# Vacuum tube bag lifter on a free-standing bridge crane

**Who and why**
- A rental firm will place these stations with flour mills, feed plants and packers whose people now lift sacks by hand.
- Units are knocked about, and are taken down and rebuilt several times a year.

**What it must do**
- One person picks up, carries and sets down paper sacks of 25 to 50 kg, up to five a minute.
- Reach every point of a 1.8 by 1.8 m area, with the sack's top from 0.1 to 1.1 m above the floor.
- Turn the sack to any angle.
- Hover at a height the user can set, loaded or empty.
- Need under 50 N to push, and under 50 N to lower.

**Safety**
- The suction holds at least twice the sack's weight.
- After a power cut the sack sinks at 0.4 m/s at most once the control is let go, and nothing restarts by itself.
- The crane may be pushed into its ends at 1 m/s.
- The handle takes 300 N downward, the control 200 N.

**Site**
- Indoors, on concrete, with nothing hung from the roof.
- Room: 4 by 4 m, 3.2 m high.
- Supply: 400 V three-phase, 16 A socket.
- Dusty air. Surfaces that touch sacks are wiped wet daily and must not rust or flake.
- The firm's other suction feet must fit: four M8 screws on a 120 mm circle round a 60 to 70 mm port.

**Transport and service**
- At most 550 kg in all. Single pieces up to 60 kg and 3.5 m, for two people with hand tools.
- Wear parts are changed on site, without welding.

**Business**
- 100 stations a year.
- Cost to build: 7,500 euros at most.

---

**What has to hang, and on what**

The sack is 50 kg, and I allow 12 kg for the head and the part of the tube that moves with it. That is 62 kg × 9.81 = 608 N to lift. The worst pull is higher: if the foot sticks to something fixed, the tube pulls with all the vacuum the blower can make.

I could grip with a vacuum pad and lift with a chain hoist. That means two drives, a control for each, and a hoist that has to keep up with five sacks a minute. Letting the tube be the cylinder needs one blower for both jobs, and the cost aim decides for it. A vacuum pump would give a deeper vacuum but little flow, and paper leaks. I take a side channel blower of 380 mbar and 5.3 m³/min.

The tube's bore follows. The cloth folds inward by 12 mm between the wire turns, so the vacuum works on a mean diameter 12 mm under the bore. A 150 mm tube has 150 cm² and would need 406 mbar, more than the blower gives. A 180 mm tube has 222 cm² and needs 274 mbar. At 380 mbar it pulls 842 N, and 967 N once the cloth is stretched straight and the area has grown to 254 cm². With about 10 kg of upper tube and swivel the trolley then sees 1,070 N. That is my load for the crane.

The foot is an oval of 420 by 240 mm. The opening inside its inner lip is 434 cm². With the tube stretched straight, 50 kg hangs at only 239 mbar. The grip is then 1,040 N against 490 N.

**Hovering without electronics**

An open foot would lose all vacuum and the empty head would drop. So a spring-loaded balance plate lies between head and foot. Its 20 N on a 60 mm seat keeps it shut to 70 mbar, and the head alone needs about 53 mbar. The sack pushes a button that opens it. A thumb screw swings a fork that holds the plate slightly ajar, which sets the empty height.

The lever lies inside the fixed handle and pushes a bleed disc off its port. A plain disc would dump the air at once, so it carries a cone in the 52 mm bore. The ring gap grows from 0.15 to 1.3 mm, or about 25 to 210 mm², over the first 13 degrees. The rest of the swing vents the head. The hand force is (78 N of vacuum + 20 N of spring) × 49/160 = 30 N. A knob on a 6 mm pipe sets the loaded height.

That pipe also governs a power cut. A rubber flap in the swivel shuts, and with the lever released the pipe is the only opening left, besides what leaks through the paper. At 274 mbar its 28 mm² passes about 3.6 l/s, which expands to 4.9 l/s in the tube: 0.22 m/s.

The swivel is a 6016 bearing, 80 mm in the bore. Its load is trivial; I choose it because a stem with a 60 mm air passage fits through it.

**A crane that one hand can push**

Load, lifter and bridge come to about 98 kg. Plastic gliders at a friction of 0.2 would need 190 N. Polyamide wheels on ball bearings need about 20 N. They run inside an enclosed track, 65 by 60 mm with an 18 mm slot, because an open I-beam would collect flour on its running faces.

Someone will push the bridge at one end, 1.1 m off centre. The trolley's ears guide over 280 mm, and would jam at a friction above 280/(2 × 1,100) = 0.13, which dry steel reaches. On each trolley two small ball bearings, 310 mm apart in the slot, take the side force instead.

The bridge spans 2.2 m between its hangers. With 1,070 N in the middle and its own weight it sees about 55 MPa and sags about 3 mm. The runways hang on M16 eye bolts, which level them from 11 mm up to 24 mm down; bolting them straight to the headers would mean shims at every new site.

The frame is 100 × 3 mm square tube. About 36 kg of bridge and trolley, stopped from 1 m/s, carries 18 J. If the four columns alone absorb it as cantilevers, the push is 2.8 kN and each column foot sees about 55 MPa. Rubber buffers lower that.

The blower could sit on the frame, but two people would have to raise 50 kg to 2.8 m. It gets a low stand on the floor, and the filter clamps to a column on the way to it.

**Making a hundred a year**

This volume suits saw, laser, press brake and lathe. One laser-cut flange serves all twelve bolted joints between the frame's tubes, 24 pieces a station. The frame is mild steel, welded and painted. Foot and head are stainless sheet, TIG-welded, because paint would flake onto the sacks. The track is roll-formed, since a brake's punch can't get past its lips; it should come from a roller who sells the profile for other cranes too. The outer seal needs a mould, a simple two-part one, because its hollow lip can't be cut from sheet. Tube, sleeve, bearings, blower, relief valve, load valve, gauge and starter are bought; the head's own valves are made.

**Hose, cables, building and service**

The hose hangs in loops from four sliding carriers. They pass under the end stop and park beyond it, so they take no travel from the trolley. The only wiring runs from plug to starter to motor, which draws 9.5 A. The contactor drops out in a power cut and waits for the start button.

Without a gauge the user would learn of failing vacuum only when the sack sinks or falls. A 100 mm dial stands on an arm welded to the filter can, 1.4 m up, and faces the work area. That is on the blower's side of the flap, because the vacuum in the head holds while a sack sinks. A red hand on the dial marks the top of the danger range, and is set together with the load valve. Under 226 mbar the foot's 434 cm² hold less than twice the weight of 50 kg, and under 113 mbar less than twice that of 25 kg. What the hose loses comes on top, and is to be measured.

The needle can't reach the red before a hanging sack sinks, because the sack itself sets the vacuum: 50 kg hover at 274 mbar and 25 kg at 164, and with less they sink. With an empty head the needle always stands in the red. So the user tries the vacuum with the first sack of a shift, drawn up as far as the tube goes and with the lever still pulled up. The needle then shows all that the blower can give, and has to stand clearly above those hover figures plus the hose's loss.

Sole plates are anchored first, then columns, extensions, headers and side beams are bolted up. The tracks are filled with trolleys, carriers and stops on trestles, then hung and levelled. Then the lifter goes up on one shoulder screw, and filter, blower and hoses follow. The runway ends stand too close to the columns for a trolley to come out, so the last 350 mm of each runway unbolts. The filter bowl opens with four clips, and the foot comes off with four screws.

**Check against the brief**

- Sacks of 25 to 50 kg: met by calculation, 274 mbar needed of 380. Five a minute: to be tested.
- Area: met, 2.02 by 2.02 m of travel. Near the two left columns a full sack has to be turned lengthwise to pass.
- Height: met, the seal travels from 2 mm to 1.30 m. At the floor the tube's cloth is almost straight.
- Any angle: met, the swivel is endless. Hover heights: to be tested.
- Push, about 20 N plus hose drag: to be tested. Lowering: met by calculation, 30 N to open the disc and 44 N of the allowed 50 at full swing and 380 mbar.
- Grip: 2.1 times the sack's weight at the lowest hanging vacuum, if head and moving tube weigh the 12 kg I allow. Under 8.7 kg it would be less than twice, so they have to be weighed; to be tested on leaky paper.
- Power cut: 0.22 m/s, to be tested. A lever held down still vents the head, and so can drop a sack in mid-air: missed. Before release it needs a catch at 13 degrees that withstands the 200 N push and that only a second, deliberate movement frees. Where the hand frees it, and what takes the 32 N m that 200 N make on the 160 mm lever, has to be worked out; five a minute has to be tested with it. No self-restart: met.
- Impact at 1 m/s: columns are fine, 55 MPa where S235 yields at 235; stops and anchors are to be tested.
- Handle at 300 N: 60 MPa in its tube, of about 210 that 304 stands; its welds to the head's 2 mm wall are to be tested. Lever pushed down with 200 N: 90 MPa in the rod, but up to 250 MPa in its pivot pin, which is therefore turned from cold-drawn bar and is to be tested. Pulled up, it stops on a single tab at one side, which is to be tested too.
- Room: met, 3.41 by 3.41 m and 2.88 m high; 3.6 m deep with a sack at the front. Nothing hangs from the roof, but the starter box needs a wall at the right to be screwed to.
- Supply: met, 9.5 A.
- Wet wiping: met with rubber, stainless steel and bare aluminium. The foot's screws are stainless too, because zinc plating would wear off and let them rust. One height knob, away from the sack, has a zinc-plated screw.
- Dusty air: the tracks are enclosed and a 5 micron filter guards the blower; how soon it clogs is to be tested. The relief valve lets in room air behind that filter, so it needs a filter of its own. Flour dust can explode, and blower, starter, plug, filter and hoses are not specified for a dust zone. The buyer has to say whether any site is one; there all of these must be replaced by types rated for it.
- Other feet: the joint fits, M8 on 120 mm. The touch button reaches 70 mm below the head, so each foot's depth has to be checked against it.
- Mass: met, about 475 kg by estimate. The heaviest piece is the blower at 50 kg without its stand, the longest the header at 3.06 m with its flanges.
- Knocks and several rebuilds a year: not shown. A station has to be put up, knocked about and taken down that often on trial, which also tells when its nylon lock nuts need renewing.
- Wear parts: met, with a drawback. Seals, valve facings, buffers and the lever's pad are glued, so on site each is swapped with the piece that carries it; for the seals that is the whole foot.
- Cost: not costed; every piece has to be priced and the sum held against the 7,500 euros before release. The single blower, the shared flange, the bought tube and a head without electronics serve it.

Two weak spots remain. The load valve on the filter, which lets in the air that the blower has to spare, has to be reset when the sack weight changes. How a 25 kg sack behaves at the 50 kg setting has to be tested, and the buyer asked whether weights are mixed; if they are and it jumps, a valve that sets itself must take its place. And a warning is missed: vacuum that fails while a sack hangs shows only when the sack sinks or falls, on the gauge too. Before release the station needs a low-vacuum alarm that also works in a power cut, on the blower's side of the flap like the gauge. The alarm's switching point has to be worked out, since the empty head hovers at about 53 mbar. The model still lacks the lever's catch, the alarm and the relief valve's filter.

design.py (build123d, millimetres) builds the pieces and their assembly, and ends with product, the parts list, where each made piece names the folder of its shop programs. Its other words: bodies: what moves as one, the first standing still; joins: how the copies of a body hold; joints: a tree, each at 0 in the pose drawn; stops: copies that meet at the end of a range; couples: gears, screws, belts and cables; followers: pushed along until they touch; springs: their two ends; cables: drawn only; order: each copy with the way it comes from, and how far; show: about six seconds of the product at work; stands: false if it is held, hung or bolted down; mounted: what a wall, door or bench holds; slings: cloth or cord fast to two bodies; carries: the load of its use; yearly: how many are made in a year; spec: the ratings, loads, sizes and flows of such a product; drives: what moves each axis; tools: tool points with their payload. Part 1 of 4:

FILE: design.py
"""Vacuum tube bag lifter for sacks to 50 kg, on a free-standing bridge crane."""
import math

from build123d import *


UP = (Align.CENTER, Align.CENTER, Align.MIN)
CUT = Mode.SUBTRACT
CLEAR = {4: 4.5, 5: 5.5, 6: 6.6, 8: 9, 10: 11, 12: 13.5}  # ISO 273 clearance holes
EDGE = 0.5  # lead-in chamfer on turned pieces
SQUEEZE = 0.3  # on rubber of 1.5 and 2 mm

# Frame
SPAN_X, SPAN_Y = 2900, 2200
POST, POST_WALL, POST_R = 100, 3, 6
SOLE_L, SOLE_W, SOLE_T, SOLE_R = 300, 240, 20, 10
ANCHORS = [(x, y) for x in (-125, 125) for y in (-90, 90)]  # for countersunk M12 floor anchors
BASE, BASE_T, BASE_R = 200, 15, 20
BASE_PITCH, BASE_SINK = 150, 27  # four flush M12 screws
FLANGE, FLANGE_T, FLANGE_R, FLANGE_PITCH = 160, 10, 10, 130
VENT = 40  # vents and drains the columns
SPLICE_Z, HEADER_Z, ROOT_GAP = 2210, 2730, 0.2
COLUMN_Z = SOLE_T + BASE_T
COLUMN_L = SPLICE_Z - FLANGE_T - COLUMN_Z
EXTENSION_L = HEADER_Z - SPLICE_Z - 3 * FLANGE_T
STUB = 150  # from a column's centre to the bolted joint of the side beam
STUB_L, SIDE_BEAM_L = STUB - FLANGE_T, SPAN_Y - 2 * (STUB + FLANGE_T)

# Enclosed track, 65 x 60 with an 18 mm slot
TRACK_L, TRACK_W, TRACK_H, TRACK_T, TRACK_SLOT = 2700, 65, 60, 3.5, 18
RUNWAY_Z, BRIDGE_Z = 2580, 2330
HANGER_FIRST, HANGER_PITCH = -1100, 930
HANGER_X = [HANGER_FIRST + k * HANGER_PITCH for k in range(3)]
CLAMP_L, CLAMP_T, CLAMP_TOP, CLAMP_LIP, CLAMP_R = 70, 6, 120, 12.5, 6
CLAMP_PITCH, CLAMP_BOLT_Z, EYE_Z = 40, 66.5, 100
CLAMP_SLEEVE_L = TRACK_W - 0.4  # the two M8 draw the cheeks onto the track, and then bear on these sleeves
RUNWAY_EYE, BRIDGE_EYE = (16, 32, 17, 200), (12, 25, 14, 65)  # DIN 444 LB: thread, eye's diameter and width, length
EYE_RUNOUT = 20  # the runway's eye bolts level it from 11 up to 24 down
SPACER_D, SPACER_WALL, SPACER_L = 17.2, 2.3, (TRACK_W - BRIDGE_EYE[2]) / 2
EYE_BUSH_D, EYE_BUSH_BORE, EYE_BUSH_L, EYE_PILOT_D, EYE_PILOT_L = 22, 12.5, (TRACK_W - RUNWAY_EYE[2]) / 2, 15.9, 8
CRUSH_D, CRUSH_WALL, CRUSH_HOLE, CRUSH_PROUD = 24, 3.5, 24.25, 4  # tube welded through the header, which the hanger's nuts bear on
TRACK_JOINT_X = 1000  # the short end of a runway unbolts here, and the trolley comes out through the gap
TRACK_FLANGE_W, TRACK_FLANGE_T, TRACK_FLANGE_LOW, TRACK_FLANGE_SIDE, TRACK_FLANGE_TOP, TRACK_FLANGE_R = 120, 6, -6, 44, 88, 6
TRACK_BOLTS = [(-47, 28), (0, 74), (47, 28)]
STOP_X = (-1320, 1040)  # carriers pass under the second stop and park beyond it
END_BOLT_X, END_BOLT_Z = 1320, 12
STOP_T, STOP_LOW, STOP_BOLT_Z, STOP_PLAY, STOP_TAP = 20, 22, 32, 0.25, 13
STOP_W = TRACK_W - 2 * (TRACK_T + STOP_PLAY)
BUFFER_D, BUFFER_T, BUFFER_Z = 26, 20, 38

# Trolleys
BLADE_L, BLADE_T, BLADE_TOP, BLADE_LOW, BLADE_R = 350, 12, -8, -58, 12
PIN_Z, LOBE_R, TOW_X = -55, 18, 155
WHEELBASE, EAR_W, EAR_TOP = 220, 60, 50
WHEEL_D, WHEEL_W, HUB_D, HUB_W = 50, 14, 18, 10
AXLE_Z = TRACK_T + WHEEL_D / 2 - 0.03  # the tyre flattens under load
AXLE_SEAT, AXLE_D, AXLE_L = 12, 11.97, 52
COLLAR_D, COLLAR_BORE, COLLAR_L = 17, 12.2, 6
AXLE_CLIP = (9, 18.5, 1.1)  # DIN 6799: groove, outside, thickness
ROLLER_D, ROLLER_RACE, ROLLER_BORE, ROLLER_W = 16, 8.5, 5, 5  # bearing 625-2RS; it runs in the track's slot, so that a skewed bridge still rolls
ROLLER_BASE, ROLLER_Z, ROLLER_TAP, ROLLER_SPACER_D = 310, -1, 10, 8
BLADE_SEATS = [(0, PIN_Z), (-WHEELBASE / 2, AXLE_Z), (WHEELBASE / 2, AXLE_Z)]
AXLE_GROOVE = BLADE_T / 2 + COLLAR_L + HUB_W + 0.3
CLEVIS, CLEVIS_DROP, CLEVIS_FORK, CLEVIS_EAR = 24, 48, 24, 14  # DIN 71752 G12 x 24
SHOULDER_D, SHOULDER_L, SHOULDER_THREAD_L = 11.97, 25, 16  # ISO 7379 12 x 25 with M10: the nut stops on the shoulder, and leaves the fork free
BRIDGE_X, TROLLEY_Y, HEAD_TURN = 100, -225, 17

# Hose carriers and hose
GLIDER_L, SHOE_W, SHOE_T, NECK_W, KEEPER_Z = 50, 40, 8, 17, -1
TAIL_W, TAIL_Z, EYELET_Z = 22, -28, -19
HOSE_D, SPIGOT_D = 60, 50.8  # 2 inch hose
BARB_D, BARB_TIP, BARB_L = 52.4, 50, 6  # the cuff's clip lies behind it
STRAP_W, STRAP_T, SHORT_DROP, STRAP_DROP, LONG_DROP = 45, 3, 85, 105, 135
CUFF_D, CUFF_L, CUFF_LAP, CUFF_SOCKET, HOSE_BORE = 66, 100, 45, 40, 51

# Swivel
BEARING_BORE, BEARING_D, BEARING_W, INNER_D, OUTER_BORE = 80, 125, 22, 94, 111  # 6016-2RS
BALL_D, BALL_PCD = 13.5, 102.5
CUP_Z, CUP_H, CUP_LIP, CUP_SKIRT, CUP_HOLE = 1990, 70, 6, 172, 114
CUP_RIM_D, CUP_RIM_T = 188, 6
RACE_Z = CUP_H - CUP_LIP - BEARING_W
COVER_D, COVER_T, COVER_PCD, SWIVEL_SCREWS, SWIVEL_TAP = 150, 3, 139, 6, 12
GASKET_D, GASKET_T, GASKET_ROOM = 130, 1.5, 131
COVER_Z = RACE_Z - GASKET_T + SQUEEZE  # the cover seats on metal
RING_D, RING_T, RING_PORT, RING_PCD = 92, 8, 44, 70
O_BORE, O_CORD, O_GROOVE_W, O_GROOVE_H = 83, 2, 2.6, 1.6
FLAP_D, FLAP_T, TONGUE_D, FLAP_HOLE, FLAP_NECK, FLAP_PLATE_D, FLAP_PLATE_T = 79, 2, 52, 5.2, 20, 50, 1.5  # the plate spans the port
RING_TOP = CUP_Z + RACE_Z
STEM_Z = RING_TOP + FLAP_T - SQUEEZE
STEM_H = BRIDGE_Z + PIN_Z + CLEVIS_EAR - STEM_Z
JOURNAL_D, JOURNAL_L = 79.98, BEARING_W - FLAP_T + SQUEEZE
STEM_D, STEM_BORE, STEM_COLLAR_D, STEM_COLLAR_T, STEM_NECK_D, STEM_NECK_L, STEM_ROOF = 76, 60, 90, 8, 32, 77, 10
STEM_SLOT, STEM_SLOT_L = BLADE_T + 0.4, CLEVIS_EAR + CLEVIS_FORK  # the neck ends in a fork for the trolley's blade
INLET_Z, INLET_TURN, INLET_HOLE, INLET_FROM, INLET_TO, INLET_BORE = 2174, 55, 51, 24, 145, 45
STEM_FORK_TURN = 90 - INLET_TURN

# Lift tube and sleeve
TUBE_BORE, TUBE_T, TUBE_CUFF, TUBE_FOLD, TUBE_PLEATS, TUBE_WIRE = 180, 1, 60, 12, 66, 2.5
BAND_W, BAND_T, BAND_AT = 12, 0.8, (12, 34)
GAITER_D, GAITER_T, STRETCH = 190, 1.5, 0.04
SLEEVE_D, SLEEVE_FOLD, SLEEVE_PLEATS, CLOTH, CREASES, HEM_L, HEM_T = 208, 8, 36, 1, 16, 8, 3.5
SLEEVE_DROOP = 3.1  # each pleat hangs over the one below, so that the sleeve holds 2 m of cloth
SLEEVE_Z, PLEATS_Z, HOOD_Z, SLEEVE_TOP = 1191.5, 1268, 1950, 2044
HOOD_ROWS = [(0, 101.5, 0, 0), (24, 103, 0, 8), (36, 102.5, 0, 14), (70, 103, 0, 16), (106, 103, 0, -2), (118, 101, 1, -6), (138, 98, 5, -16), (148, 89, 6, -20),
             (170, 89, 11, -22), (180, 76, 10, -20), (204, 77, 7, -18), (214, 65, 4, -16), (238, 63, 1, -6), (252, 55, 0, 0), (263, 44, 0, 0)]  # height, radius, shift, slant
LOCK_D, LOCK_T, LOCK_OUT, LOCK_RISE, LOCK_TURN = 30, 8, 108, 8, -16
LIFT_DOWN, LIFT_UP = 990, 310
LOW_FOLDS, LOW_PLEATS = 24, 12  # where the moving parts of tube and sleeve end

# Valve head, from the underside of its floor; the grip points to -y
HEAD_Z, HEAD_W, HEAD_CORNER, HEAD_H, HEAD_T, FLOOR_T, LID_T = 1072, 170, 42, 112, 2, 6, 3
LID_D, LID_HOLE, COLLAR_H, COLLAR_T = 192, 160, 60, 1.5
STUD_PCD = 120  # standard sack foot: four M8 on a 120 circle
SEAT_D, SEAT_BORE, SEAT_LIP, SEAT_PILOT, SEAT_HOLE = 60, 52, 16, 56.8, 57
GUIDE_D, GUIDE_L, GUIDE_BORE, NOSE_D, NOSE_L = 18, 26, 10, 14, 14  # the guide's nose reaches into the spring
PORT_D, PORT_PCD, PORT_ARC, PORTS = 16, 35, 50, 3
DISC_D, DISC_T, DISC_HOLE, FACING_T = 76, 3, 6.2, 2
# The bleed disc's cone meters the air from 25 to 210 mm2 over the lever's first 13 degrees; the rest of the swing vents the head.
PLUG_L, PLUG_GAP_SHUT, PLUG_GAP_OPEN, PLUG_RECESS = 11, 0.15, 1.3, 44
DISC_Z = SEAT_LIP + FACING_T
SPINDLE_D, SPINDLE_END, SPINDLE_TOP, SPINDLE_LOW, RELIEF_D, RELIEF_L = 9.94, 6, 12, 12, 4.5, 2
TOMMY_D, TOMMY_Z = 3, -15  # a pin in this hole holds the spindle while its nut is turned
# 20 N as fitted: the balance valve stays shut to 70 mbar, and the empty head hovers at 45 to 55.
VALVE_SPRING = dict(wire=1.5, outer=18, active_coils=7, free_length=56, fitted_length=42)
VALVE_LIFT, SPINDLE_EDGE = 23, 0.3  # the lever meets its own stop at a lift of 20.6
BUTTON_D, BUTTON_T = 30, 8
BUTTON_Z = -GUIDE_L - VALVE_SPRING["fitted_length"]
BUTTON_H = VALVE_SPRING["fitted_length"] - NOSE_L - VALVE_LIFT
SPINDLE_L = DISC_Z + GUIDE_L + NOSE_L + VALVE_LIFT
BLEED_Z = 68
GUARD_W, GUARD_T, GUARD_FRONT, GUARD_DEEP, GUARD_CHIN, GUARD_HOLE, GUARD_PITCH = 83, 1.5, 56.5, 56, 30.5, 7, 11  # keeps fingers and cuffs from the bleed disc
GUARD_POST_D, GUARD_POST_L, GUARD_POST_AT, GUARD_PILOT, GUARD_PILOT_HOLE, GUARD_TAP = 8, GUARD_FRONT - GUARD_T, 31.5, 5.8, 6, 9
GRIP_D, GRIP_WALL, GRIP_R, GRIP_Z, GRIP_FRONT, GRIP_BACK = 25, 1.5, 50, 82, -290, 30
GRIP_X = (HEAD_W + GRIP_D) / 2
PIVOT_D, PIVOT_BORE, PIVOT_L, LEDGE_L, LEDGE_W = 24, 10, 56, 54, 20
PIVOT_Y, PIVOT_Z = -(HEAD_W + PIVOT_D) / 2, FLOOR_T + PIVOT_D / 2
PIN_D, PIN_L, PIN_CLIP, BUSH_FLANGE, END_PLAY = 7.96, 134, (6, 12, 0.7), 1, 0.5
LEVER_HUB_D, LEVER_HUB_BORE, LEVER_HUB_L, LEVER_COPE = 16, 8, 33, 2.5
LEVER_HUB_X = PIVOT_L / 2 + BUSH_FLANGE + END_PLAY
PIN_GROOVE = LEVER_HUB_X + LEVER_HUB_L + END_PLAY
LEVER_D, LEVER_R, LEVER_L, LEVER_SLOPE, LEVER_SWING, LEVER_PULL, FINGER_GAP = 12, 25, 160, 20, 25, 3, 25
LEVER_X = GRIP_X - (GRIP_D + LEVER_D) / 2 - FINGER_GAP
PAWL_X, PAWL_T, PAWL_ARM, PAWL_W, PAWL_R, PAWL_EYE, PAWL_HEEL = 31.5, 6, 49, 10, 5.9, 11.5, 15
BOSS_D, BOSS_L, BOSS_PILOT, BOSS_HOLE = 16, 14, 11.8, 12
KNOB_SPRING = dict(wire=1.2, outer=12, active_coils=6, free_length=29, fitted_length=21)
# Loaded height: the knob's screw covers the port of a 6 mm pipe. With the lever let go this is the only air that enters below the check flap,
# so 50 kg sink at 0.2 m/s at most when the blower stops. Pulling the lever up shuts the valve's mouth with a pad, and the sack rises.
TRIM_D, TRIM_L, TRIM_Z, TRIM_ARM, KNOB_D, KNOB_H, KNOB_SCREW = 18, 42, 46, 55, 36, 14, 40
TRIM_X, TRIM_Y = (TRIM_D - HEAD_W) / 2, PIVOT_Y - TRIM_ARM
TRIM_LIP, TRIM_PORT_Z, TRIM_TAP, TRIM_WELL_D, TRIM_WELL_L = 11, 11, 25, 12.5, 13
PIPE_D, PIPE_BORE, PIPE_HOLE, PIPE_R, PIPE_SOCKET, PIPE_ASIDE, PIPE_IN = 8, 6, 8.1, 20, 3, 14, 4
FACET = (HEAD_W - HEAD_CORNER) / math.sqrt(2)  # from the axis to a corner facet
PIPE_SLANT = -TRIM_X * math.sqrt(2) - FACET + PIPE_ASIDE + PIPE_IN
PIPE_RUN = TRIM_X - PIPE_ASIDE * math.sqrt(2) - (TRIM_Y + TRIM_D / 2 - PIPE_SOCKET)
TAB_L, TAB_W, TAB_T, PAD_D, PAD_T = 20, 24, 6, 16, 2
# Empty height: the screw swings a fork, which lifts the balance disc at both ends of a diameter, by 8 mm at most.
THUMB_Z, THUMB_D, THUMB_H, THUMB_SCREW = 32, 22, 8, 50
FORK_X, FORK_Z, FORK_W, FORK_T, FORK_EYE, FORK_HOLE, FORK_SWING = 58, 70, 70, 2, 8, 8.2, 9
FORK_BACK = HEAD_W / 2 + BOSS_L + KNOB_SPRING["fitted_length"] - THUMB_SCREW
FORK_LOW, FORK_HIGH, FORK_ARM_TOP, FORK_NOSE_X, FORK_NOSE_R = 11, 40, 21, 3, 4
BRACKET_W, BRACKET_X, BRACKET_L, BRACKET_PITCH = FORK_W - 2 * (FORK_T + END_PLAY), 47, 16, 36
BRACKET_SCREWS = [(BRACKET_X, y) for y in (-BRACKET_PITCH / 2, BRACKET_PITCH / 2)]
FORK_PIN_L, FORK_PIN_GROOVE = 78, FORK_W / 2 + END_PLAY

# Sack foot
FOOT_L, FOOT_W, FOOT_R, FOOT_H, FOOT_T, FOOT_PLATE_T = 420, 240, 110, 45, 2, 2.5
FOOT_PORT, FOOT_GASKET_D, FOOT_GASKET_T = 68, 160, 2
WASHER_D, WASHER_BORE, WASHER_T = 16, 8.4, 1.6  # ISO 7089 M8; they lie in the gasket and set its squeeze
RIM_Z = -WASHER_T - FOOT_H
RIB_X, RIB_T, RIB_END, RIB_FLAT = 98, 3, 20, 120
SEAL_H, SEAL_COLLAR, SEAL_WALL, SEAL_LEDGE = 33, 15, 6, 9
SEAL_OUT = [(0, 0), (2, -9), (7, -19), (15, -27), (26, -SEAL_H)]  # inset, height from the rim
SEAL_IN = [(14, -SEAL_LEDGE), (15, -15), (19, -22), (25, -27), (32, -SEAL_H)]
LIP_W, LIP_T = 40, 2
SCREEN_L, SCREEN_W, SCREEN_T, SCREEN_DROP, SCREEN_HOLE, SCREEN_PITCH, SCREEN_EYE = 260, 140, 2, 40, 12, 24, 40  # the pressed button lies level with it
PILLAR_D, PILLAR_WALL = 12, 1.5
SACK_ROWS = [(-430, 8, -500, -72), (-385, 22, -490, -76), (-300, 90, -465, -88), (-190, 170, -435, -66), (-70, 210, -405, -58), (60, 215, -365, -58),
             (170, 205, -320, -68), (240, 180, -275, -118), (280, 140, -235, -160), (295, 90, -212, -186)]  # along, half width, bottom, top

# Filter on the rear right column, from the underside of its flange
FILTER_Y, FILTER_Z, CAN_D, CAN_T, CAN_H = 1265, 1197, 170, 1.2, 168
CAN_CAP_H, DOME_R, BOWL_D, BOWL_H, BOWL_LIP_R = 32, 22, 160, 112, 4
CAN_FLANGE_D, CAN_FLANGE_T, CAN_GASKET_T = 200, 3, 2
CLIP_TURNS = (45, 135, 225, 315)
CAN_PORT_Z, CAN_PORT_TURN, CAN_PORT_L, CAN_PORT_BORE = 128, 115, 80, 48
# The load valve lets in the air that the blower has to spare, on the blower's side of the check flap. It is set once for the sacks' weight:
# about 440 mm2 for 50 kg and 680 for 25 kg.
G114, G114_L, G114_BORE, NIPPLE_L = 41.9, 14, 32, 60  # ISO 228 G1 1/4
LOAD_Z, LOAD_TURN, LOAD_L, LOAD_FLATS, LOAD_BONNET, LOAD_WHEEL_D, LOAD_WHEEL_Z = 55, 75, 58, 49, 72, 70, 86
# The gauge's red hand is set with the load valve: 226 mbar for 50 kg and 113 for 25 kg, and the hose's loss on top.
G12, G12_PITCH, G12_L, G12_CORE = 20.96, 1.814, 20, 18.6  # ISO 228 G1/2
GAUGE_D, GAUGE_H, GAUGE_Z, GAUGE_TURN, GAUGE_FACE = 100, 67, 110, 180, 135
GAUGE_ARM_D, GAUGE_ARM_L, GAUGE_STEM_X, GAUGE_SEAT, GAUGE_BORE, GAUGE_BORE_Z = 40, 84, 65, 12, 6, -11
CARTRIDGE_D, CARTRIDGE_H, CARTRIDGE_CAP = 116, 284, 16
BAR_L, BAR_W, BAR_T, BAR_PITCH, BAR_Z = 205, 48, 8, 170, (1237, 1322)  # the bars' bolts are drawn up with 3.5 N m
SADDLE_W, SADDLE_T, SADDLE_L = 120, 4, 40
SADDLE_REACH = FILTER_Y - SPAN_Y / 2 - POST / 2 - BAR_T

# Blower, from the middle of its cover, and its stand
BLOWER_X, BLOWER_Y, BLOWER_AXIS, BLOWER_D, LUG_PCD = 1377, 1400, 217, 404, 400
BLOWER_HUB_R, HUB_RIBS, HUB_RIB_PITCH, BLOWER_SEAM, TERMINAL_BOX_H = 60, 7, 15, 5, 80
CHANNEL_R, CHANNEL_Y, CHANNEL_D, BLADES = 152, 55, 78, 48
MOTOR_Y, MOTOR_L, STATOR_D, ROTOR_D, STACK_Y, STACK_L, SHAFT_D = 118, 227, 164, 91, 162, 140, 30
MOTOR_BEARING, MOTOR_BEARING_Y = (30, 62, 16), (96, 347)  # 6206-2RS
DUCT_X, DUCT_Z, DUCT_D, DUCT_END = 62, -152, 104, 400
G2, G2_PITCH, G2_L, G2_BORE, FITTING_D, FITTING_ARM = 59.6, 2.309, 20, 50, 72, 62  # ISO 228 G2
FITTING_Y, SILENCER_D, SILENCER_L = 490, 90, 340
STAND_H, STAND_TUBE, STAND_WALL, STAND_R, STAND_X, STAND_L, STAND_FRONT = 175, 50, 2.5, 5, 135, 480, -20
STAND_LEG_Y, STAND_BOLT_Y, STAND_HOLE, BLOWER_FOOT_T = (5, 395), (160, 300), 17.5, 6
STARTER_AT, STARTER_BOX = (1685, 960, 1395), (120, 130, 200)


def step(d, low, high, mode=Mode.ADD):
    """A round step or bore on the z axis."""
    with Locations((0, 0, low)):
        Cylinder(d / 2, high - low, align=UP, mode=mode)


def barrel(d, front, back, mode=Mode.ADD, x=0, z=0):
    """A round step or bore along y."""
    with Locations((x, (front + back) / 2, z)):
        Cylinder(d / 2, back - front, rotation=(90, 0, 0), mode=mode)


def rims(part, d, *heights):
    """The circular edges of diameter d at these heights."""
    return [e for e in part.edges().filter_by(GeomType.CIRCLE) if abs(2 * e.radius - d) < 1e-4 and any(abs(e.arc_center.Z - z) < 1e-4 for z in heights)]


def polar(r, angle):
    return r * math.cos(math.radians(angle)), r * math.sin(math.radians(angle))


def square(pitch):
    return [(a * pitch / 2, b * pitch / 2) for a in (-1, 1) for b in (-1, 1)]


def circle_of(pcd, count, start=0):
    return [polar(pcd / 2, start + 360 * k / count) for k in range(count)]


STUDS, RING_SCREWS, COVER_SCREWS = circle_of(STUD_PCD, 4, 45), circle_of(RING_PCD, SWIVEL_SCREWS), circle_of(COVER_PCD, SWIVEL_SCREWS)


def ring(outside, bore, height, holes=(), hole=0):
    """A flat ring or a length of tube, with screw holes if it has any."""
    with BuildPart() as part:
        with BuildSketch():
            Circle(outside / 2)
            if bore:
                Circle(bore / 2, mode=CUT)
            if holes:
                with Locations(*holes):
                    Circle(hole / 2, mode=CUT)
        extrude(amount=height)
    return part.part


def box_tube(size, wall, corner, length):
    with BuildPart() as part:
        with BuildSketch():
            RectangleRounded(size, size, corner)
            RectangleRounded(size - 2 * wall, size - 2 * wall, corner - wall, mode=CUT)
        extrude(amount=length)
    return part.part


def revolved(outline):
    """A body of revolution about z from (radius, height) points."""
    with BuildPart() as part:
        with BuildSketch(Plane.XZ):
            Polygon(*outline, align=None)
        revolve(axis=Axis.Z)
    return part.part


# ---- Frame


def make_sole_plate():
    with BuildPart() as part:
        with BuildSketch():
            RectangleRounded(SOLE_L, SOLE_W, SOLE_R)
            with Locations(*square(BASE_PITCH)):
                Circle(12 / 2, mode=CUT)  # M12
        extrude(amount=SOLE_T)
        with Locations(*[(x, y, SOLE_T) for x, y in ANCHORS]):
            CounterSinkHole(CLEAR[12] / 2, BASE_SINK / 2, counter_sink_angle=90)
    return part.part


def make_base_plate():
    with BuildPart() as part:
        with BuildSketch():
            RectangleRounded(BASE, BASE, BASE_R)
            Circle(VENT / 2, mode=CUT)
        extrude(amount=BASE_T)
        with Locations(*[(x, y, BASE_T) for x, y in square(BASE_PITCH)]):
            CounterSinkHole(CLEAR[12] / 2, BASE_SINK / 2, counter_sink_angle=90)
    return part.part


def make_column():
    return box_tube(POST, POST_WALL, POST_R, COLUMN_L)


def make_column_extension():
    return box_tube(POST, POST_WALL, POST_R, EXTENSION_L)


def make_flange():
    with BuildPart() as part:
        with BuildSketch():
            RectangleRounded(FLANGE, FLANGE, FLANGE_R)
            Circle(VENT / 2, mode=CUT)
            with Locations(*square(FLANGE_PITCH)):
                Circle(CLEAR[10] / 2, mode=CUT)
        extrude(amount=FLANGE_T)
    return part.part


def top_beam(start, end, mitres, holes=()):
    """Square tube along x, mitred at (place, side that stays); its short face looks to -y."""
    with BuildPart() as part:
        with BuildSketch(Plane.YZ.offset(start)):
            RectangleRounded(POST, POST, POST_R)
            RectangleRounded(POST - 2 * POST_WALL, POST - 2 * POST_WALL, POST_R - POST_WALL, mode=CUT)
        extrude(amount=end - start)
        for x, side in mitres:
            split(bisect_by=Plane((x, 0, 0), z_dir=(side, 1, 0)))
        if holes:
            with Locations(*[(x, 0) for x in holes]):
                Cylinder(CRUSH_HOLE / 2, 2 * POST, mode=CUT)
    return part.part


def make_header():
    """The front header is the same piece, turned over."""
    return top_beam(-SPAN_X / 2 - POST, SPAN_X / 2 + POST, [(-SPAN_X / 2, 1), (SPAN_X / 2, -1)], HANGER_X)


def make_corner_stub():
    return top_beam(-POST, STUB_L, [(ROOT_GAP, 1)])


def make_side_beam():
    return box_tube(POST, POST_WALL, POST_R, SIDE_BEAM_L)


# ---- Track and what runs in it: x along the track, z = 0 on its underside


TRACK_CUTS = {"Track": (-TRACK_L / 2, TRACK_JOINT_X, STOP_X[:1], []), "Track end": (TRACK_JOINT_X, TRACK_L / 2, STOP_X[1:], []),
              "Bridge track": (-TRACK_L / 2, TRACK_L / 2, STOP_X, [END_BOLT_X])}  # from, to, stops, bolt of the hose's end strap


def track_length(start, end, stops, bolts):
    with BuildPart() as part:
        with BuildSketch(Plane.YZ.offset(start)):
            with Locations((0, TRACK_H / 2)):
                RectangleRounded(TRACK_W, TRACK_H, 2 * TRACK_T)
                RectangleRounded(TRACK_W - 2 * TRACK_T, TRACK_H - 2 * TRACK_T, TRACK_T, mode=CUT)
            Rectangle(TRACK_SLOT, 4 * TRACK_T, mode=CUT)
        extrude(amount=end - start)
        for x, z in [(x, STOP_BOLT_Z) for x in stops] + [(x, END_BOLT_Z) for x in bolts]:
            barrel(CLEAR[8], -TRACK_W, TRACK_W, CUT, x, z)
        with Locations(*[(x, 0, TRACK_H) for x in stops]):
            Cylinder(CLEAR[8] / 2, 4 * TRACK_T, mode=CUT)
    return part.part


def make_track():
    return track_length(*TRACK_CUTS["Track"])


def make_track_end():
    return track_length(*TRACK_CUTS["Track end"])


def make_bridge_track():
    return track_length(*TRACK_CUTS["Bridge track"])


def make_track_cap():
    """Cut flat: y is up in the track."""
    half, crown = TRACK_FLANGE_W / 2, TRACK_W / 3
    with BuildPart() as part:
        with BuildSketch() as outline:
            Polygon((-half, TRACK_FLANGE_LOW), (half, TRACK_FLANGE_LOW), (half, TRACK_FLANGE_SIDE), (crown, TRACK_FLANGE_TOP), (-crown, TRACK_FLANGE_TOP), (-half, TRACK_FLANGE_SIDE), align=None)
            fillet(outline.vertices(), TRACK_FLANGE_R)
            with Locations(*TRACK_BOLTS):
                Circle(CLEAR[8] / 2, mode=CUT)
        extrude(amount=TRACK_FLANGE_T)
    return part.part


def make_track_flange():
    """Welded round the track's end, and open under its slot."""
    with BuildPart() as part:
        add(make_track_cap())
        with BuildSketch():
            with Locations((0, TRACK_H / 2)):
                RectangleRounded(TRACK_W + ROOT_GAP, TRACK_H + ROOT_GAP, 2 * TRACK_T + ROOT_GAP / 2)
            Rectangle(2 * CLAMP_LIP, TRACK_H)
        extrude(amount=TRACK_FLANGE_T, mode=CUT)
        fillet([e for e in part.edges().filter_by(Axis.Z) if abs(e.center().X) < CLAMP_LIP + 1], 2)
    return part.part


def make_track_clamp():
    """One cheek of a hanger; its lip hooks under the track."""
    side = TRACK_W / 2
    with BuildPart() as part:
        with BuildSketch(Plane.YZ) as section:
            Polygon((CLAMP_LIP, 0), (CLAMP_LIP, -CLAMP_T), (side + CLAMP_T, -CLAMP_T), (side + CLAMP_T, CLAMP_TOP), (side, CLAMP_TOP), (side, 0), align=None)
            fillet(section.vertices().sort_by_distance((side, 0, 0))[0], CLAMP_R)
            fillet(section.vertices().sort_by_distance((side + CLAMP_T, -CLAMP_T, 0))[0], CLAMP_R + CLAMP_T)
        extrude(amount=CLAMP_L / 2, both=True)
        fillet(part.edges().filter_by(Axis.Y).group_by(Axis.Z)[-1], CLAMP_R)
        for x in (-CLAMP_PITCH / 2, CLAMP_PITCH / 2):
            barrel(CLEAR[8], 0, TRACK_W, CUT, x, CLAMP_BOLT_Z)
        barrel(CLEAR[12], 0, TRACK_W, CUT, 0, EYE_Z)
    return part.part


def make_clamp_spacer():
    return ring(SPACER_D, SPACER_D - 2 * SPACER_WALL, SPACER_L)


def make_clamp_sleeve():
    return ring(PILLAR_D, PILLAR_D - 2 * PILLAR_WALL, CLAMP_SLEEVE_L)


def make_eye_bush():
    """Two of them centre a runway's eye bolt on the hanger's M12."""
    with BuildPart() as part:
        step(EYE_BUSH_D, 0, EYE_BUSH_L)
        step(EYE_PILOT_D, -EYE_PILOT_L, 0)
        chamfer(rims(part, EYE_PILOT_D, -EYE_PILOT_L) + rims(part, EYE_BUSH_D, EYE_BUSH_L), EDGE)
        step(EYE_BUSH_BORE, -EYE_PILOT_L, EYE_BUSH_L, CUT)
    return part.part


def make_header_sleeve():
    return ring(CRUSH_D, CRUSH_D - 2 * CRUSH_WALL, POST + 2 * CRUSH_PROUD)


def make_stop_block():
    """Cut flat to the upper part of the track's hollow: y is up in the track."""
    with BuildPart() as part:
        with BuildSketch():
            with Locations((0, (STOP_LOW + TRACK_H - TRACK_T) / 2)):
                RectangleRounded(STOP_W, TRACK_H - TRACK_T - STOP_LOW, TRACK_T + 1)
        extrude(amount=STOP_T)
        with Locations((0, STOP_BOLT_Z, STOP_T / 2)):
            Cylinder(CLEAR[8] / 2, TRACK_W, rotation=(0, 90, 0), mode=CUT)
        barrel(8, TRACK_H - TRACK_T - STOP_TAP, TRACK_H, CUT, z=STOP_T / 2)  # M8
        barrel(6.8, STOP_BOLT_Z, TRACK_H, CUT, z=STOP_T / 2)
    return part.part


def make_stop_sleeve():
    """Keeps the bolt of the hose's end strap from closing the track's slot."""
    return ring(PILLAR_D, PILLAR_D - 2 * PILLAR_WALL, STOP_W)


def make_buffer():
    return ring(BUFFER_D, 0, BUFFER_T)


def make_trolley_blade():
    """Cut flat: y is up in the track."""
    with BuildPart() as part:
        with BuildSketch():
            with Locations((0, (BLADE_TOP + BLADE_LOW) / 2)):
                RectangleRounded(BLADE_L, BLADE_TOP - BLADE_LOW, BLADE_R)
            with Locations(*[(x, (EAR_TOP + BLADE_LOW) / 2) for x in (-WHEELBASE / 2, WHEELBASE / 2)]):
                RectangleRounded(EAR_W, EAR_TOP - BLADE_LOW, BLADE_R / 2)
            with Locations((0, PIN_Z)):
                Circle(LOBE_R)
            with Locations(*[(x, (BLADE_TOP + BLADE_LOW) / 2) for x in (-TOW_X, TOW_X)]):
                Circle(CLEAR[12] / 2, mode=CUT)
        extrude(amount=BLADE_T)
        with Locations(*[(x, y, BLADE_T) for x, y in BLADE_SEATS]):
            CounterSinkHole(AXLE_SEAT / 2, AXLE_SEAT / 2 + EDGE, counter_sink_angle=90)
        for x in (-ROLLER_BASE / 2, ROLLER_BASE / 2):
            barrel(5, BLADE_TOP - ROLLER_TAP, BLADE_TOP, CUT, x, BLADE_T / 2)  # M5
            barrel(4.2, BLADE_TOP - ROLLER_TAP - 2, BLADE_TOP, CUT, x, BLADE_T / 2)
    return part.part


def clipped_pin(d, length, groove_at, clip):
    with BuildPart() as part:
        Cylinder(d / 2, length)
        chamfer(part.edges().filter_by(GeomType.CIRCLE), EDGE)
        with BuildSketch(Plane.XY.offset(groove_at), Plane.XY.offset(-groove_at - clip[2] - 0.1)):
            Circle(d)
            Circle(clip[0] / 2, mode=CUT)
        extrude(amount=clip[2] + 0.1, mode=CUT)
    return part.part


def make_axle():
    return clipped_pin(AXLE_D, AXLE_L, AXLE_GROOVE, AXLE_CLIP)


def make_wheel_spacer():
    with BuildPart() as part:
        step(COLLAR_D, 0, COLLAR_L)
        chamfer(rims(part, COLLAR_D, 0, COLLAR_L), EDGE)
        step(COLLAR_BORE, 0, COLLAR_L, CUT)
    return part.part


def make_roller_spacer():
    """Stands on the blade's edge, and bears on the guide roller's inner ring only."""
    return ring(ROLLER_SPACER_D, ROLLER_BORE + 0.1, ROLLER_Z - BLADE_TOP)


def make_hose_carrier():
    """A glider: the shoe slides on the track's lips, and the tail's shoulders stop it from cocking."""
    with BuildPart() as part:
        with BuildSketch(Plane.YZ):
            for width, low, high in (SHOE_W, TRACK_T, TRACK_T + SHOE_T), (NECK_W, KEEPER_Z, TRACK_T), (TAIL_W, TAIL_Z, KEEPER_Z):
                with Locations((0, (low + high) / 2)):
                    Rectangle(width, high - low)
        extrude(amount=GLIDER_L / 2, both=True)
        barrel(CLEAR[6], -TAIL_W, TAIL_W, CUT, z=EYELET_Z)
    return part.part


# ---- Swivel


def make_swivel_stem():
    top = STEM_H - STEM_NECK_L
    with BuildPart() as part:
        step(JOURNAL_D, 0, JOURNAL_L)  # seat of bearing 6016
        step(STEM_COLLAR_D, JOURNAL_L, JOURNAL_L + STEM_COLLAR_T)
        step(STEM_D, JOURNAL_L + STEM_COLLAR_T, top)
        step(STEM_NECK_D, top, STEM_H)
        chamfer(rims(part, JOURNAL_D, 0) + rims(part, STEM_D, top) + rims(part, STEM_NECK_D, STEM_H), 2 * EDGE)
        step(STEM_BORE, 0, top - STEM_ROOF, CUT)
        fork = Pos(0, 0, STEM_H - STEM_SLOT_L) * Rot(0, 0, STEM_FORK_TURN)
        with BuildSketch(Plane(fork)):
            Rectangle(STEM_D, STEM_D)
            Rectangle(STEM_D, CLEVIS, mode=CUT)
            Rectangle(STEM_D, STEM_SLOT)
        extrude(amount=STEM_SLOT_L, mode=CUT)
        with Locations(fork * Pos(0, 0, CLEVIS_FORK)):
            Cylinder(AXLE_SEAT / 2, STEM_D, rotation=(90, 0, 0), mode=CUT)
        with BuildSketch(Plane.YZ):
            with Locations((0, INLET_Z - STEM_Z)):
                Circle(INLET_HOLE / 2)
        extrude(amount=STEM_D, mode=CUT)
        with Locations(*RING_SCREWS):
            Cylinder(5 / 2, SWIVEL_TAP, align=UP, mode=CUT)  # M5
            Cylinder(4.2 / 2, SWIVEL_TAP + 3, align=UP, mode=CUT)
    return part.part


def hose_spigot(length, bore):
    """For 2 inch hose, with a barb at the top and a lead-in at the foot."""
    r = SPIGOT_D / 2
    return revolved([(bore / 2, 0), (r - EDGE, 0), (r, 4 * EDGE), (r, length - BARB_L), (BARB_D / 2, length - BARB_L), (BARB_TIP / 2, length), (bore / 2, length)])


def make_swivel_inlet():
    return hose_spigot(INLET_TO - INLET_FROM, INLET_BORE)


def make_top_cup():
    with BuildPart() as part:
        step(TUBE_BORE, 0, CUP_H)  # spigot for 180 mm lift tube
        step(CUP_RIM_D, CUP_H - CUP_RIM_T, CUP_H)
        step(CUP_SKIRT, 0, COVER_Z, CUT)
        step(GASKET_ROOM, COVER_Z, RACE_Z, CUT)
        step(BEARING_D, RACE_Z, CUP_H - CUP_LIP, CUT)  # seat of bearing 6016
        step(CUP_HOLE, 0, CUP_H, CUT)
        chamfer(rims(part, TUBE_BORE, 0) + rims(part, CUP_RIM_D, CUP_H), 2 * EDGE)
        chamfer(rims(part, BEARING_D, RACE_Z), EDGE)
        with Locations(*[(x, y, COVER_Z) for x, y in COVER_SCREWS]):
            Cylinder(5 / 2, SWIVEL_TAP, align=UP, mode=CUT)  # M5
            Cylinder(4.2 / 2, SWIVEL_TAP + 3, align=UP, mode=CUT)
    return part.part


def make_bearing_cover():
    return ring(COVER_D, CUP_HOLE, COVER_T, COVER_SCREWS, CLEAR[5])


def make_bearing_gasket():
    return ring(GASKET_D, CUP_HOLE, GASKET_T)


def make_retaining_ring():
    """Carries the inner race, and is the seat of the check flap."""
    with BuildPart() as part:
        step(RING_D, 0, RING_T)
        step(RING_PORT, 0, RING_T, CUT)
        chamfer(rims(part, RING_D, 0) + rims(part, RING_PORT, 0), 2 * EDGE)
        with BuildSketch(Plane.XY.offset(RING_T)):
            Circle((O_BORE + O_CORD + O_GROOVE_W) / 2)
            Circle((O_BORE + O_CORD - O_GROOVE_W) / 2, mode=CUT)
        extrude(amount=-O_GROOVE_H, mode=CUT)
        with Locations(*RING_SCREWS):
            Cylinder(CLEAR[5] / 2, RING_T, align=UP, mode=CUT)
    return part.part


def make_stem_gasket():
    """Open where the tab of the check flap lies."""
    with BuildPart() as part:
        with BuildSketch():
            Circle(FLAP_D / 2)
            Circle(STEM_BORE / 2, mode=CUT)
            Rectangle(FLAP_D, FLAP_NECK + 0.4, align=(Align.MAX, Align.CENTER), mode=CUT)
            with Locations(*RING_SCREWS):
                Circle(FLAP_HOLE / 2, mode=CUT)
        extrude(amount=FLAP_T)
    return part.part


def make_check_flap():
    """Its tongue lifts with the air, and falls shut when the blower stops."""
    with BuildPart() as part:
        with BuildSketch():
            Circle(TONGUE_D / 2)
            Rectangle(FLAP_D, FLAP_NECK, align=(Align.MAX, Align.CENTER))
            Circle(FLAP_D / 2, mode=Mode.INTERSECT)
            with Locations((-RING_PCD / 2, 0)):
                Circle(FLAP_HOLE / 2, mode=CUT)
        extrude(amount=FLAP_T)
    return part.part


def make_flap_plate():
    return ring(FLAP_PLATE_D, 0, FLAP_PLATE_T)


# ---- Valve head


def octagon(width, corner, radius):
    a, b = width / 2, width / 2 - corner
    with BuildSketch() as outline:
        Polygon((a, -b), (a, b), (b, a), (-b, a), (-a, b), (-a, -b), (-b, -a), (b, -a), align=None)
        fillet(outline.vertices(), radius)
    return outline.sketch


def make_head_floor():
    """The lever's pivot is welded on its ledge, so the thin wall doesn't carry the force of the lever's stop."""
    with BuildPart() as part:
        with BuildSketch():
            add(octagon(HEAD_W, HEAD_CORNER, 2 * HEAD_T))
            with Locations((0, -HEAD_W / 2)):
                RectangleRounded(LEDGE_L, 2 * LEDGE_W, 2 * HEAD_T)
        extrude(amount=FLOOR_T)
        step(SEAT_HOLE, 0, FLOOR_T, CUT)
        with Locations(*STUDS):
            Cylinder(8 / 2, FLOOR_T, align=UP, mode=CUT)  # M8
        with Locations(*BRACKET_SCREWS):
            Cylinder(4 / 2, FLOOR_T, align=UP, mode=CUT)  # M4
    return part.part


def make_head_lid():
    return ring(LID_D, LID_HOLE, LID_T)


def head_wall(ports):
    """Half of the housing's wall: the front and right facets, seamed on the diagonal."""
    with BuildPart() as part:
        outside = octagon(HEAD_W, HEAD_CORNER, 2 * HEAD_T)
        extrude(outside, HEAD_H - FLOOR_T)
        extrude(offset(outside.face(), -HEAD_T, mode=Mode.PRIVATE), HEAD_H - FLOOR_T, mode=CUT)
        split(bisect_by=Plane((0, 0, 0), z_dir=(1, -1, 0)))
        if ports:
            barrel(SEAT_HOLE, -HEAD_W, 0, CUT, z=BLEED_Z - FLOOR_T)
            with Locations((HEAD_W / 2, 0, THUMB_Z - FLOOR_T)):
                Cylinder(BOSS_HOLE / 2, 4 * HEAD_T, rotation=(0, 90, 0), mode=CUT)
            for x in (-GUARD_POST_AT, GUARD_POST_AT):
                barrel(GUARD_PILOT_HOLE, -HEAD_W, 0, CUT, x, BLEED_Z + GUARD_POST_AT - FLOOR_T)
            with Locations(Rot(0, 0, -45) * Pos(PIPE_ASIDE, -FACET, TRIM_Z + TRIM_PORT_Z - FLOOR_T)):
                Cylinder(PIPE_D / 2 + 0.1, 4 * HEAD_T, rotation=(90, 0, 0), mode=CUT)
    return part.part


def make_head_front_wall():
    return head_wall(True)


def make_head_back_wall():
    return head_wall(False)


def make_head_collar():
    return ring(TUBE_BORE, TUBE_BORE - 2 * COLLAR_T, COLLAR_H)  # spigot for 180 mm lift tube


def make_valve_seat():
    """Seat, ports and spindle guide in one; the bleed valve and the balance valve share it."""
    with BuildPart() as part:
        step(SEAT_D, 0, SEAT_LIP)
        step(SEAT_PILOT, -FLOOR_T, 0)
        step(GUIDE_D, -GUIDE_L, -FLOOR_T)
        step(NOSE_D, -GUIDE_L - NOSE_L, -GUIDE_L)
        chamfer(rims(part, SEAT_D, SEAT_LIP) + rims(part, SEAT_PILOT, -FLOOR_T), EDGE)
        step(SEAT_BORE, 0, SEAT_LIP, CUT)
        step(GUIDE_BORE, -GUIDE_L - NOSE_L, 0, CUT)
        with BuildSketch():
            with PolarLocations(0, PORTS):
                SlotArc(Edge.make_circle(PORT_PCD / 2, start_angle=-PORT_ARC / 2, end_angle=PORT_ARC / 2), PORT_D)
        extrude(amount=-FLOOR_T, mode=CUT)
    return part.part


def make_valve_disc():
    return ring(DISC_D, DISC_HOLE, DISC_T)


def make_bleed_disc():
    """Its cone stands in the seat's bore, and opens a ring gap that grows with the lift."""
    root, tip, low = SEAT_BORE / 2 - PLUG_GAP_SHUT, SEAT_BORE / 2 - PLUG_GAP_OPEN, -FACING_T - PLUG_L
    with BuildPart() as part:
        add(revolved([(0, DISC_T), (DISC_D / 2, DISC_T), (DISC_D / 2, 0), (root, 0), (root, -FACING_T), (tip, low), (0, low)]))
        chamfer(rims(part, DISC_D, DISC_T), EDGE)
        step(PLUG_RECESS, low, 0, CUT)
        step(DISC_HOLE, 0, DISC_T, CUT)
    return part.part


def make_valve_facing():
    return ring(SEAT_D, SEAT_BORE, FACING_T)


def make_valve_spindle():
    with BuildPart() as part:
        step(SPINDLE_D, -SPINDLE_L, 0)
        step(RELIEF_D, -SPINDLE_L - RELIEF_L, RELIEF_L)
        step(SPINDLE_END, RELIEF_L, SPINDLE_TOP)  # M6
        step(SPINDLE_END, -SPINDLE_L - SPINDLE_LOW, -SPINDLE_L - RELIEF_L)  # M6
        chamfer(rims(part, SPINDLE_END, SPINDLE_TOP, -SPINDLE_L - SPINDLE_LOW), 0.8)
        chamfer(rims(part, SPINDLE_D, 0, -SPINDLE_L), SPINDLE_EDGE)
        barrel(TOMMY_D, -SPINDLE_D, SPINDLE_D, CUT, z=TOMMY_Z)
    return part.part


def make_spindle_button():
    """Seats the valve spring and ends the lift against the guide; on the balance valve the sack presses it. Fitted with thread lock."""
    with BuildPart() as part:
        step(BUTTON_D, -BUTTON_T, 0)
        step(NOSE_D, 0, BUTTON_H)
        chamfer(rims(part, BUTTON_D, -BUTTON_T), 4 * EDGE)
        chamfer(rims(part, NOSE_D, BUTTON_H), EDGE)
        step(SPINDLE_END, -BUTTON_T, BUTTON_H, CUT)  # M6
    return part.part


def coil(spring):
    return ring(spring["outer"], spring["outer"] - 2 * spring["wire"], spring["fitted_length"])


def make_valve_spring():
    return coil(VALVE_SPRING)


def make_knob_spring():
    return coil(KNOB_SPRING)


def u_bend(half, back, front, radius, d, wall=0):
    with BuildPart() as part:
        with BuildLine() as path:
            FilletPolyline((-half, back), (-half, front), (half, front), (half, back), radius=radius)
        with BuildSketch(Plane((-half, back, 0), z_dir=(0, -1, 0))):
            Circle(d / 2)
            if wall:
                Circle(d / 2 - wall, mode=CUT)
        sweep(path=path.line)
    return part.part


def make_grip():
    return u_bend(GRIP_X, GRIP_BACK, GRIP_FRONT, GRIP_R, GRIP_D, GRIP_WALL)


def make_lever():
    """Both ends are coped to the hubs, so that the weld runs all round."""
    with BuildPart() as part:
        add(u_bend(LEVER_X, LEVER_COPE - LEVER_HUB_D / 2, -LEVER_L, LEVER_R, LEVER_D))
        Cylinder(LEVER_HUB_D / 2, 4 * LEVER_X, rotation=(0, 90, 0), mode=CUT)
    return part.part


def sleeve_bush(d, bore, length):
    with BuildPart() as part:
        step(d, 0, length)
        chamfer(rims(part, d, 0, length), EDGE)
        step(bore, 0, length, CUT)
    return part.part


def make_lever_hub():
    return sleeve_bush(LEVER_HUB_D, LEVER_HUB_BORE, LEVER_HUB_L)


def make_pivot_boss():
    return sleeve_bush(PIVOT_D, PIVOT_BORE, PIVOT_L)


def make_pivot_pin():
    """Turned from cold-drawn bar: 200 N on the lever bring it to 250 MPa."""
    return clipped_pin(PIN_D, PIN_L, PIN_GROOVE, PIN_CLIP)


def make_pawl():
    """Cut flat: x points to the housing, y up. The tip pushes the bleed disc off; the heel ends the lever's swing on the housing."""
    with BuildPart() as part:
        with BuildSketch():
            Circle(PAWL_EYE)
            Rectangle(PAWL_W, PAWL_ARM, align=(Align.CENTER, Align.MIN))
            with Locations((0, PAWL_ARM)):
                Circle(PAWL_R)
            Rectangle(PIVOT_D / 2, PAWL_HEEL, rotation=-LEVER_SWING, align=(Align.MIN, Align.MAX))
            Circle(LEVER_HUB_D / 2 + 0.1, mode=CUT)
        extrude(amount=PAWL_T)
    return part.part


def make_lever_tab():
    """Carries the pad that shuts the trim valve."""
    with BuildPart() as part:
        with BuildSketch() as outline:
            Rectangle(TAB_L, TAB_W, align=(Align.MAX, Align.CENTER))
            fillet(outline.vertices().group_by(Axis.X)[0], TAB_W / 3)
        extrude(amount=TAB_T)
    return part.part


def make_lever_pad():
    return ring(PAD_D, 0, PAD_T)


def make_trim_valve_body():
    """Air enters at the lower end, and leaves by the side port as far as the knob's screw uncovers it."""
    floor = TRIM_L - TRIM_WELL_L
    with BuildPart() as part:
        step(TRIM_D, 0, TRIM_L)
        chamfer(rims(part, TRIM_D, 0), (TRIM_D - TRIM_LIP) / 2)
        chamfer(rims(part, TRIM_D, TRIM_L), EDGE)
        step(TRIM_WELL_D, floor, TRIM_L, CUT)
        step(8, floor - TRIM_TAP, floor, CUT)  # M8
        step(6.8, 0, floor, CUT)
        barrel(PIPE_BORE, 0, TRIM_D, CUT, z=TRIM_PORT_Z)
        barrel(PIPE_HOLE, TRIM_D / 2 - PIPE_SOCKET, TRIM_D, CUT, z=TRIM_PORT_Z)
    return part.part


def make_trim_pipe():
    x, y = polar(PIPE_SLANT, 45)
    with BuildPart() as part:
        with BuildLine() as path:
            FilletPolyline((0, 0), (0, PIPE_RUN), (x, PIPE_RUN + y), radius=PIPE_R)
        with BuildSketch(Plane.XZ):
            Circle(PIPE_D / 2)
            Circle(PIPE_BORE / 2, mode=CUT)
        sweep(path=path.line)
    return part.part


def channel(width, thickness, side):
    """Sheet folded to a U along x, with its web on z = 0; side is the outline of both flanges, with y up."""
    reach = side.bounding_box().diagonal + width
    with BuildPart() as part:
        with BuildSketch(Plane.YZ):
            with Locations((0, reach)):
                RectangleRounded(width, 2 * reach, 2 * thickness)
                RectangleRounded(width - 2 * thickness, 2 * (reach - thickness), thickness, mode=CUT)
        extrude(amount=reach, both=True)
        with BuildSketch(Plane.XZ):
            add(side)
        extrude(amount=width, both=True, mode=Mode.INTERSECT)
    return part.part


def fork_side():
    """x is the height in the head, y the distance from the fork's back."""
    eye, nose, nose_z = FORK_BACK - FORK_X, FORK_BACK - FORK_NOSE_X, FLOOR_T + DISC_Z - FORK_NOSE_R
    with BuildSketch() as side:
        Polygon((FORK_LOW, 0), (FORK_HIGH, 0), (FORK_HIGH, 3 * FORK_T), (FORK_Z, eye - FORK_EYE + 3), (FORK_Z, eye + FORK_EYE), (FORK_ARM_TOP, eye + FORK_EYE),
                (FORK_ARM_TOP, nose), (nose_z - FORK_NOSE_R, nose), (FORK_LOW, eye + FORK_EYE), align=None)
        with Locations((nose_z, nose)):
            Circle(FORK_NOSE_R)
        with Locations((FORK_Z, eye)):
            Circle(FORK_EYE)
            Circle(FORK_HOLE / 2, mode=CUT)
    return side.sketch


def make_lifting_fork():
    return channel(FORK_W, FORK_T, fork_side())


def bracket_side():
    left, right, high = BRACKET_X - BRACKET_L / 2, BRACKET_X + BRACKET_L / 2, FORK_Z - FLOOR_T
    with BuildSketch() as side:
        Polygon((left, 0), (right, 0), (right, 3 * FORK_T), (FORK_X + FORK_EYE - 1, high), (FORK_X - FORK_EYE + 1, high), (left, 3 * FORK_T), align=None)
        with Locations((FORK_X, high)):
            Circle(FORK_EYE)
            Circle(FORK_HOLE / 2, mode=CUT)
    return side.sketch


def make_fork_bracket():
    with BuildPart() as part:
        add(channel(BRACKET_W, FORK_T, bracket_side()))
        with Locations(*BRACKET_SCREWS):
            Cylinder(CLEAR[4] / 2, FORK_T, align=UP, mode=CUT)
    return part.part


def make_fork_pin():
    return clipped_pin(PIN_D, FORK_PIN_L, FORK_PIN_GROOVE, PIN_CLIP)

GUARD_FLAT = GUARD_W - 4 * GUARD_T
GUARD_SCREWS = [(x, GUARD_POST_AT) for x in (-GUARD_POST_AT, GUARD_POST_AT)]
GUARD_ROW = [(k - 2.5) * GUARD_PITCH for k in range(6)]
GUARD_FACE = [(x, y) for x in GUARD_ROW for y in GUARD_ROW if all(math.dist((x, y), screw) > GUARD_PITCH for screw in GUARD_SCREWS)]


def guard_side(deep):
    with BuildSketch() as side:
        Rectangle(GUARD_FLAT, deep, align=(Align.CENTER, Align.MIN))
        with Locations(*[(x, GUARD_PITCH * (k + 1.2)) for x in GUARD_ROW for k in range(int(deep / GUARD_PITCH - 0.5))]):
            Circle(GUARD_HOLE / 2, mode=CUT)
    return side.sketch


def make_bleed_guard():
    """A tray with its front on z = 0 and y up; the lower flange stops short of the pawls."""
    with BuildPart() as part:
        add(channel(GUARD_W, GUARD_T, guard_side(GUARD_DEEP)))
        with Locations((0, -GUARD_W / 2, GUARD_CHIN)):
            Box(GUARD_W, GUARD_W, GUARD_DEEP, align=UP, mode=CUT)
        add(channel(GUARD_W, GUARD_T, guard_side(GUARD_DEEP)), rotation=(0, 0, 90))
        with BuildSketch():
            with Locations(*GUARD_FACE):
                Circle(GUARD_HOLE / 2)
            with Locations(*GUARD_SCREWS):
                Circle(CLEAR[4] / 2)
        extrude(amount=GUARD_T, mode=CUT)
    return part.part


def make_guard_post():
    with BuildPart() as part:
        step(GUARD_POST_D, 0, GUARD_POST_L)
        step(GUARD_PILOT, -HEAD_T, 0)
        step(4, GUARD_POST_L - GUARD_TAP, GUARD_POST_L, CUT)  # M4
        step(3.3, GUARD_POST_L - GUARD_TAP - 2, GUARD_POST_L, CUT)
    return part.part


def make_screw_boss():
    with BuildPart() as part:
        step(BOSS_D, 0, BOSS_L)
        step(BOSS_PILOT, -HEAD_T, 0)
        chamfer(rims(part, BOSS_D, BOSS_L), EDGE)
        step(8, -HEAD_T, BOSS_L, CUT)  # M8
    return part.part


# ---- Sack foot


def oval(inset):
    with BuildSketch() as outline:
        RectangleRounded(FOOT_L - 2 * inset, FOOT_W - 2 * inset, FOOT_R - inset)
    return outline.sketch


def make_foot_plate():
    with BuildPart() as part:
        with BuildSketch():
            add(oval(0))
            Circle(FOOT_PORT / 2, mode=CUT)
            with Locations(*STUDS):
                Circle(CLEAR[8] / 2, mode=CUT)
        extrude(amount=FOOT_PLATE_T)
    return part.part


def make_foot_rim():
    with BuildPart() as part:
        with BuildSketch():
            add(oval(0))
            add(oval(FOOT_T), mode=CUT)
        extrude(amount=FOOT_H - FOOT_PLATE_T)
    return part.part


def make_foot_rib():
    """Stiffens the plate against the vacuum, and backs the ends of the screen."""
    end, flat, run = FOOT_W / 2 - FOOT_T - ROOT_GAP, RIB_FLAT / 2, SCREEN_DROP - RIB_END
    with BuildPart() as part:
        with BuildSketch():
            Polygon((-end, 0), (-end, -RIB_END), (-flat - run, -RIB_END), (-flat, -SCREEN_DROP), (flat, -SCREEN_DROP), (flat + run, -RIB_END), (end, -RIB_END), (end, 0), align=None)
        extrude(amount=RIB_T)
    return part.part


def make_foot_gasket():
    return ring(FOOT_GASKET_D, FOOT_PORT, FOOT_GASKET_T, STUDS, WASHER_D + 1)


def screen_holes():
    """A grid of holes that keeps clear of the rim, the screws and the touch button."""
    grid = [(i * SCREEN_PITCH, j * SCREEN_PITCH) for i in range(-5, 6) for j in range(-2, 3)]
    straight = (SCREEN_L - SCREEN_W) / 2
    return [(x, y) for x, y in grid if math.hypot(max(abs(x) - straight, 0), y) < SCREEN_W / 2 - SCREEN_HOLE and math.hypot(x, y) > SCREEN_EYE / 2 + SCREEN_HOLE * 0.75
            and all(math.dist((x, y), stud) > SCREEN_HOLE for stud in STUDS)]


def make_sack_screen():
    with BuildPart() as part:
        with BuildSketch():
            SlotOverall(SCREEN_L, SCREEN_W)
            Circle(SCREEN_EYE / 2, mode=CUT)
            with Locations(*STUDS):
                Circle(CLEAR[8] / 2, mode=CUT)
            with Locations(*screen_holes()):
                Circle(SCREEN_HOLE / 2, mode=CUT)
        extrude(amount=SCREEN_T)
    return part.part


def make_screen_spacer():
    return ring(PILLAR_D, PILLAR_D - 2 * PILLAR_WALL, SCREEN_DROP)


def seal_outside():
    with BuildPart() as part:
        loft([Pos(0, 0, z) * oval(inset) for inset, z in SEAL_OUT])
        extrude(oval(FOOT_T), SEAL_COLLAR)
    return part.part


def seal_inside():
    with BuildPart() as part:
        loft([Pos(0, 0, z) * oval(inset) for inset, z in SEAL_IN])
        extrude(Pos(0, 0, -SEAL_LEDGE) * oval(FOOT_T + SEAL_WALL), SEAL_COLLAR + SEAL_LEDGE)
    return part.part


def make_outer_seal():
    with BuildPart() as part:
        add(seal_outside())
        add(seal_inside(), mode=CUT)
    return part.part


def make_inner_seal():
    with BuildPart() as part:
        with BuildSketch():
            add(oval(FOOT_T + SEAL_WALL + 0.5))
            add(oval(FOOT_T + SEAL_WALL + LIP_W), mode=CUT)
        extrude(amount=LIP_T)
    return part.part


# ---- Filter and blower stand

SHELL_PORTS = [(SPIGOT_D / 2 + 0.2, CAN_PORT_Z - CAN_FLANGE_T, 0), (G114 / 2 + 0.2, LOAD_Z - CAN_FLANGE_T, LOAD_TURN - CAN_PORT_TURN),
               (GAUGE_ARM_D / 2 + 0.2, GAUGE_Z - CAN_FLANGE_T, GAUGE_TURN - CAN_PORT_TURN)]  # radius, height, turn


def make_filter_shell():
    with BuildPart() as part:
        step(CAN_D, 0, CAN_H - CAN_FLANGE_T)
        step(CAN_D - 2 * CAN_T, 0, CAN_H, CUT)
        for r, z, turn in SHELL_PORTS:
            with Locations(Rot(0, 0, turn) * Pos(0, 0, z) * Rot(0, 90, 0)):
                Cylinder(r, CAN_D, align=UP, mode=CUT)
    return part.part
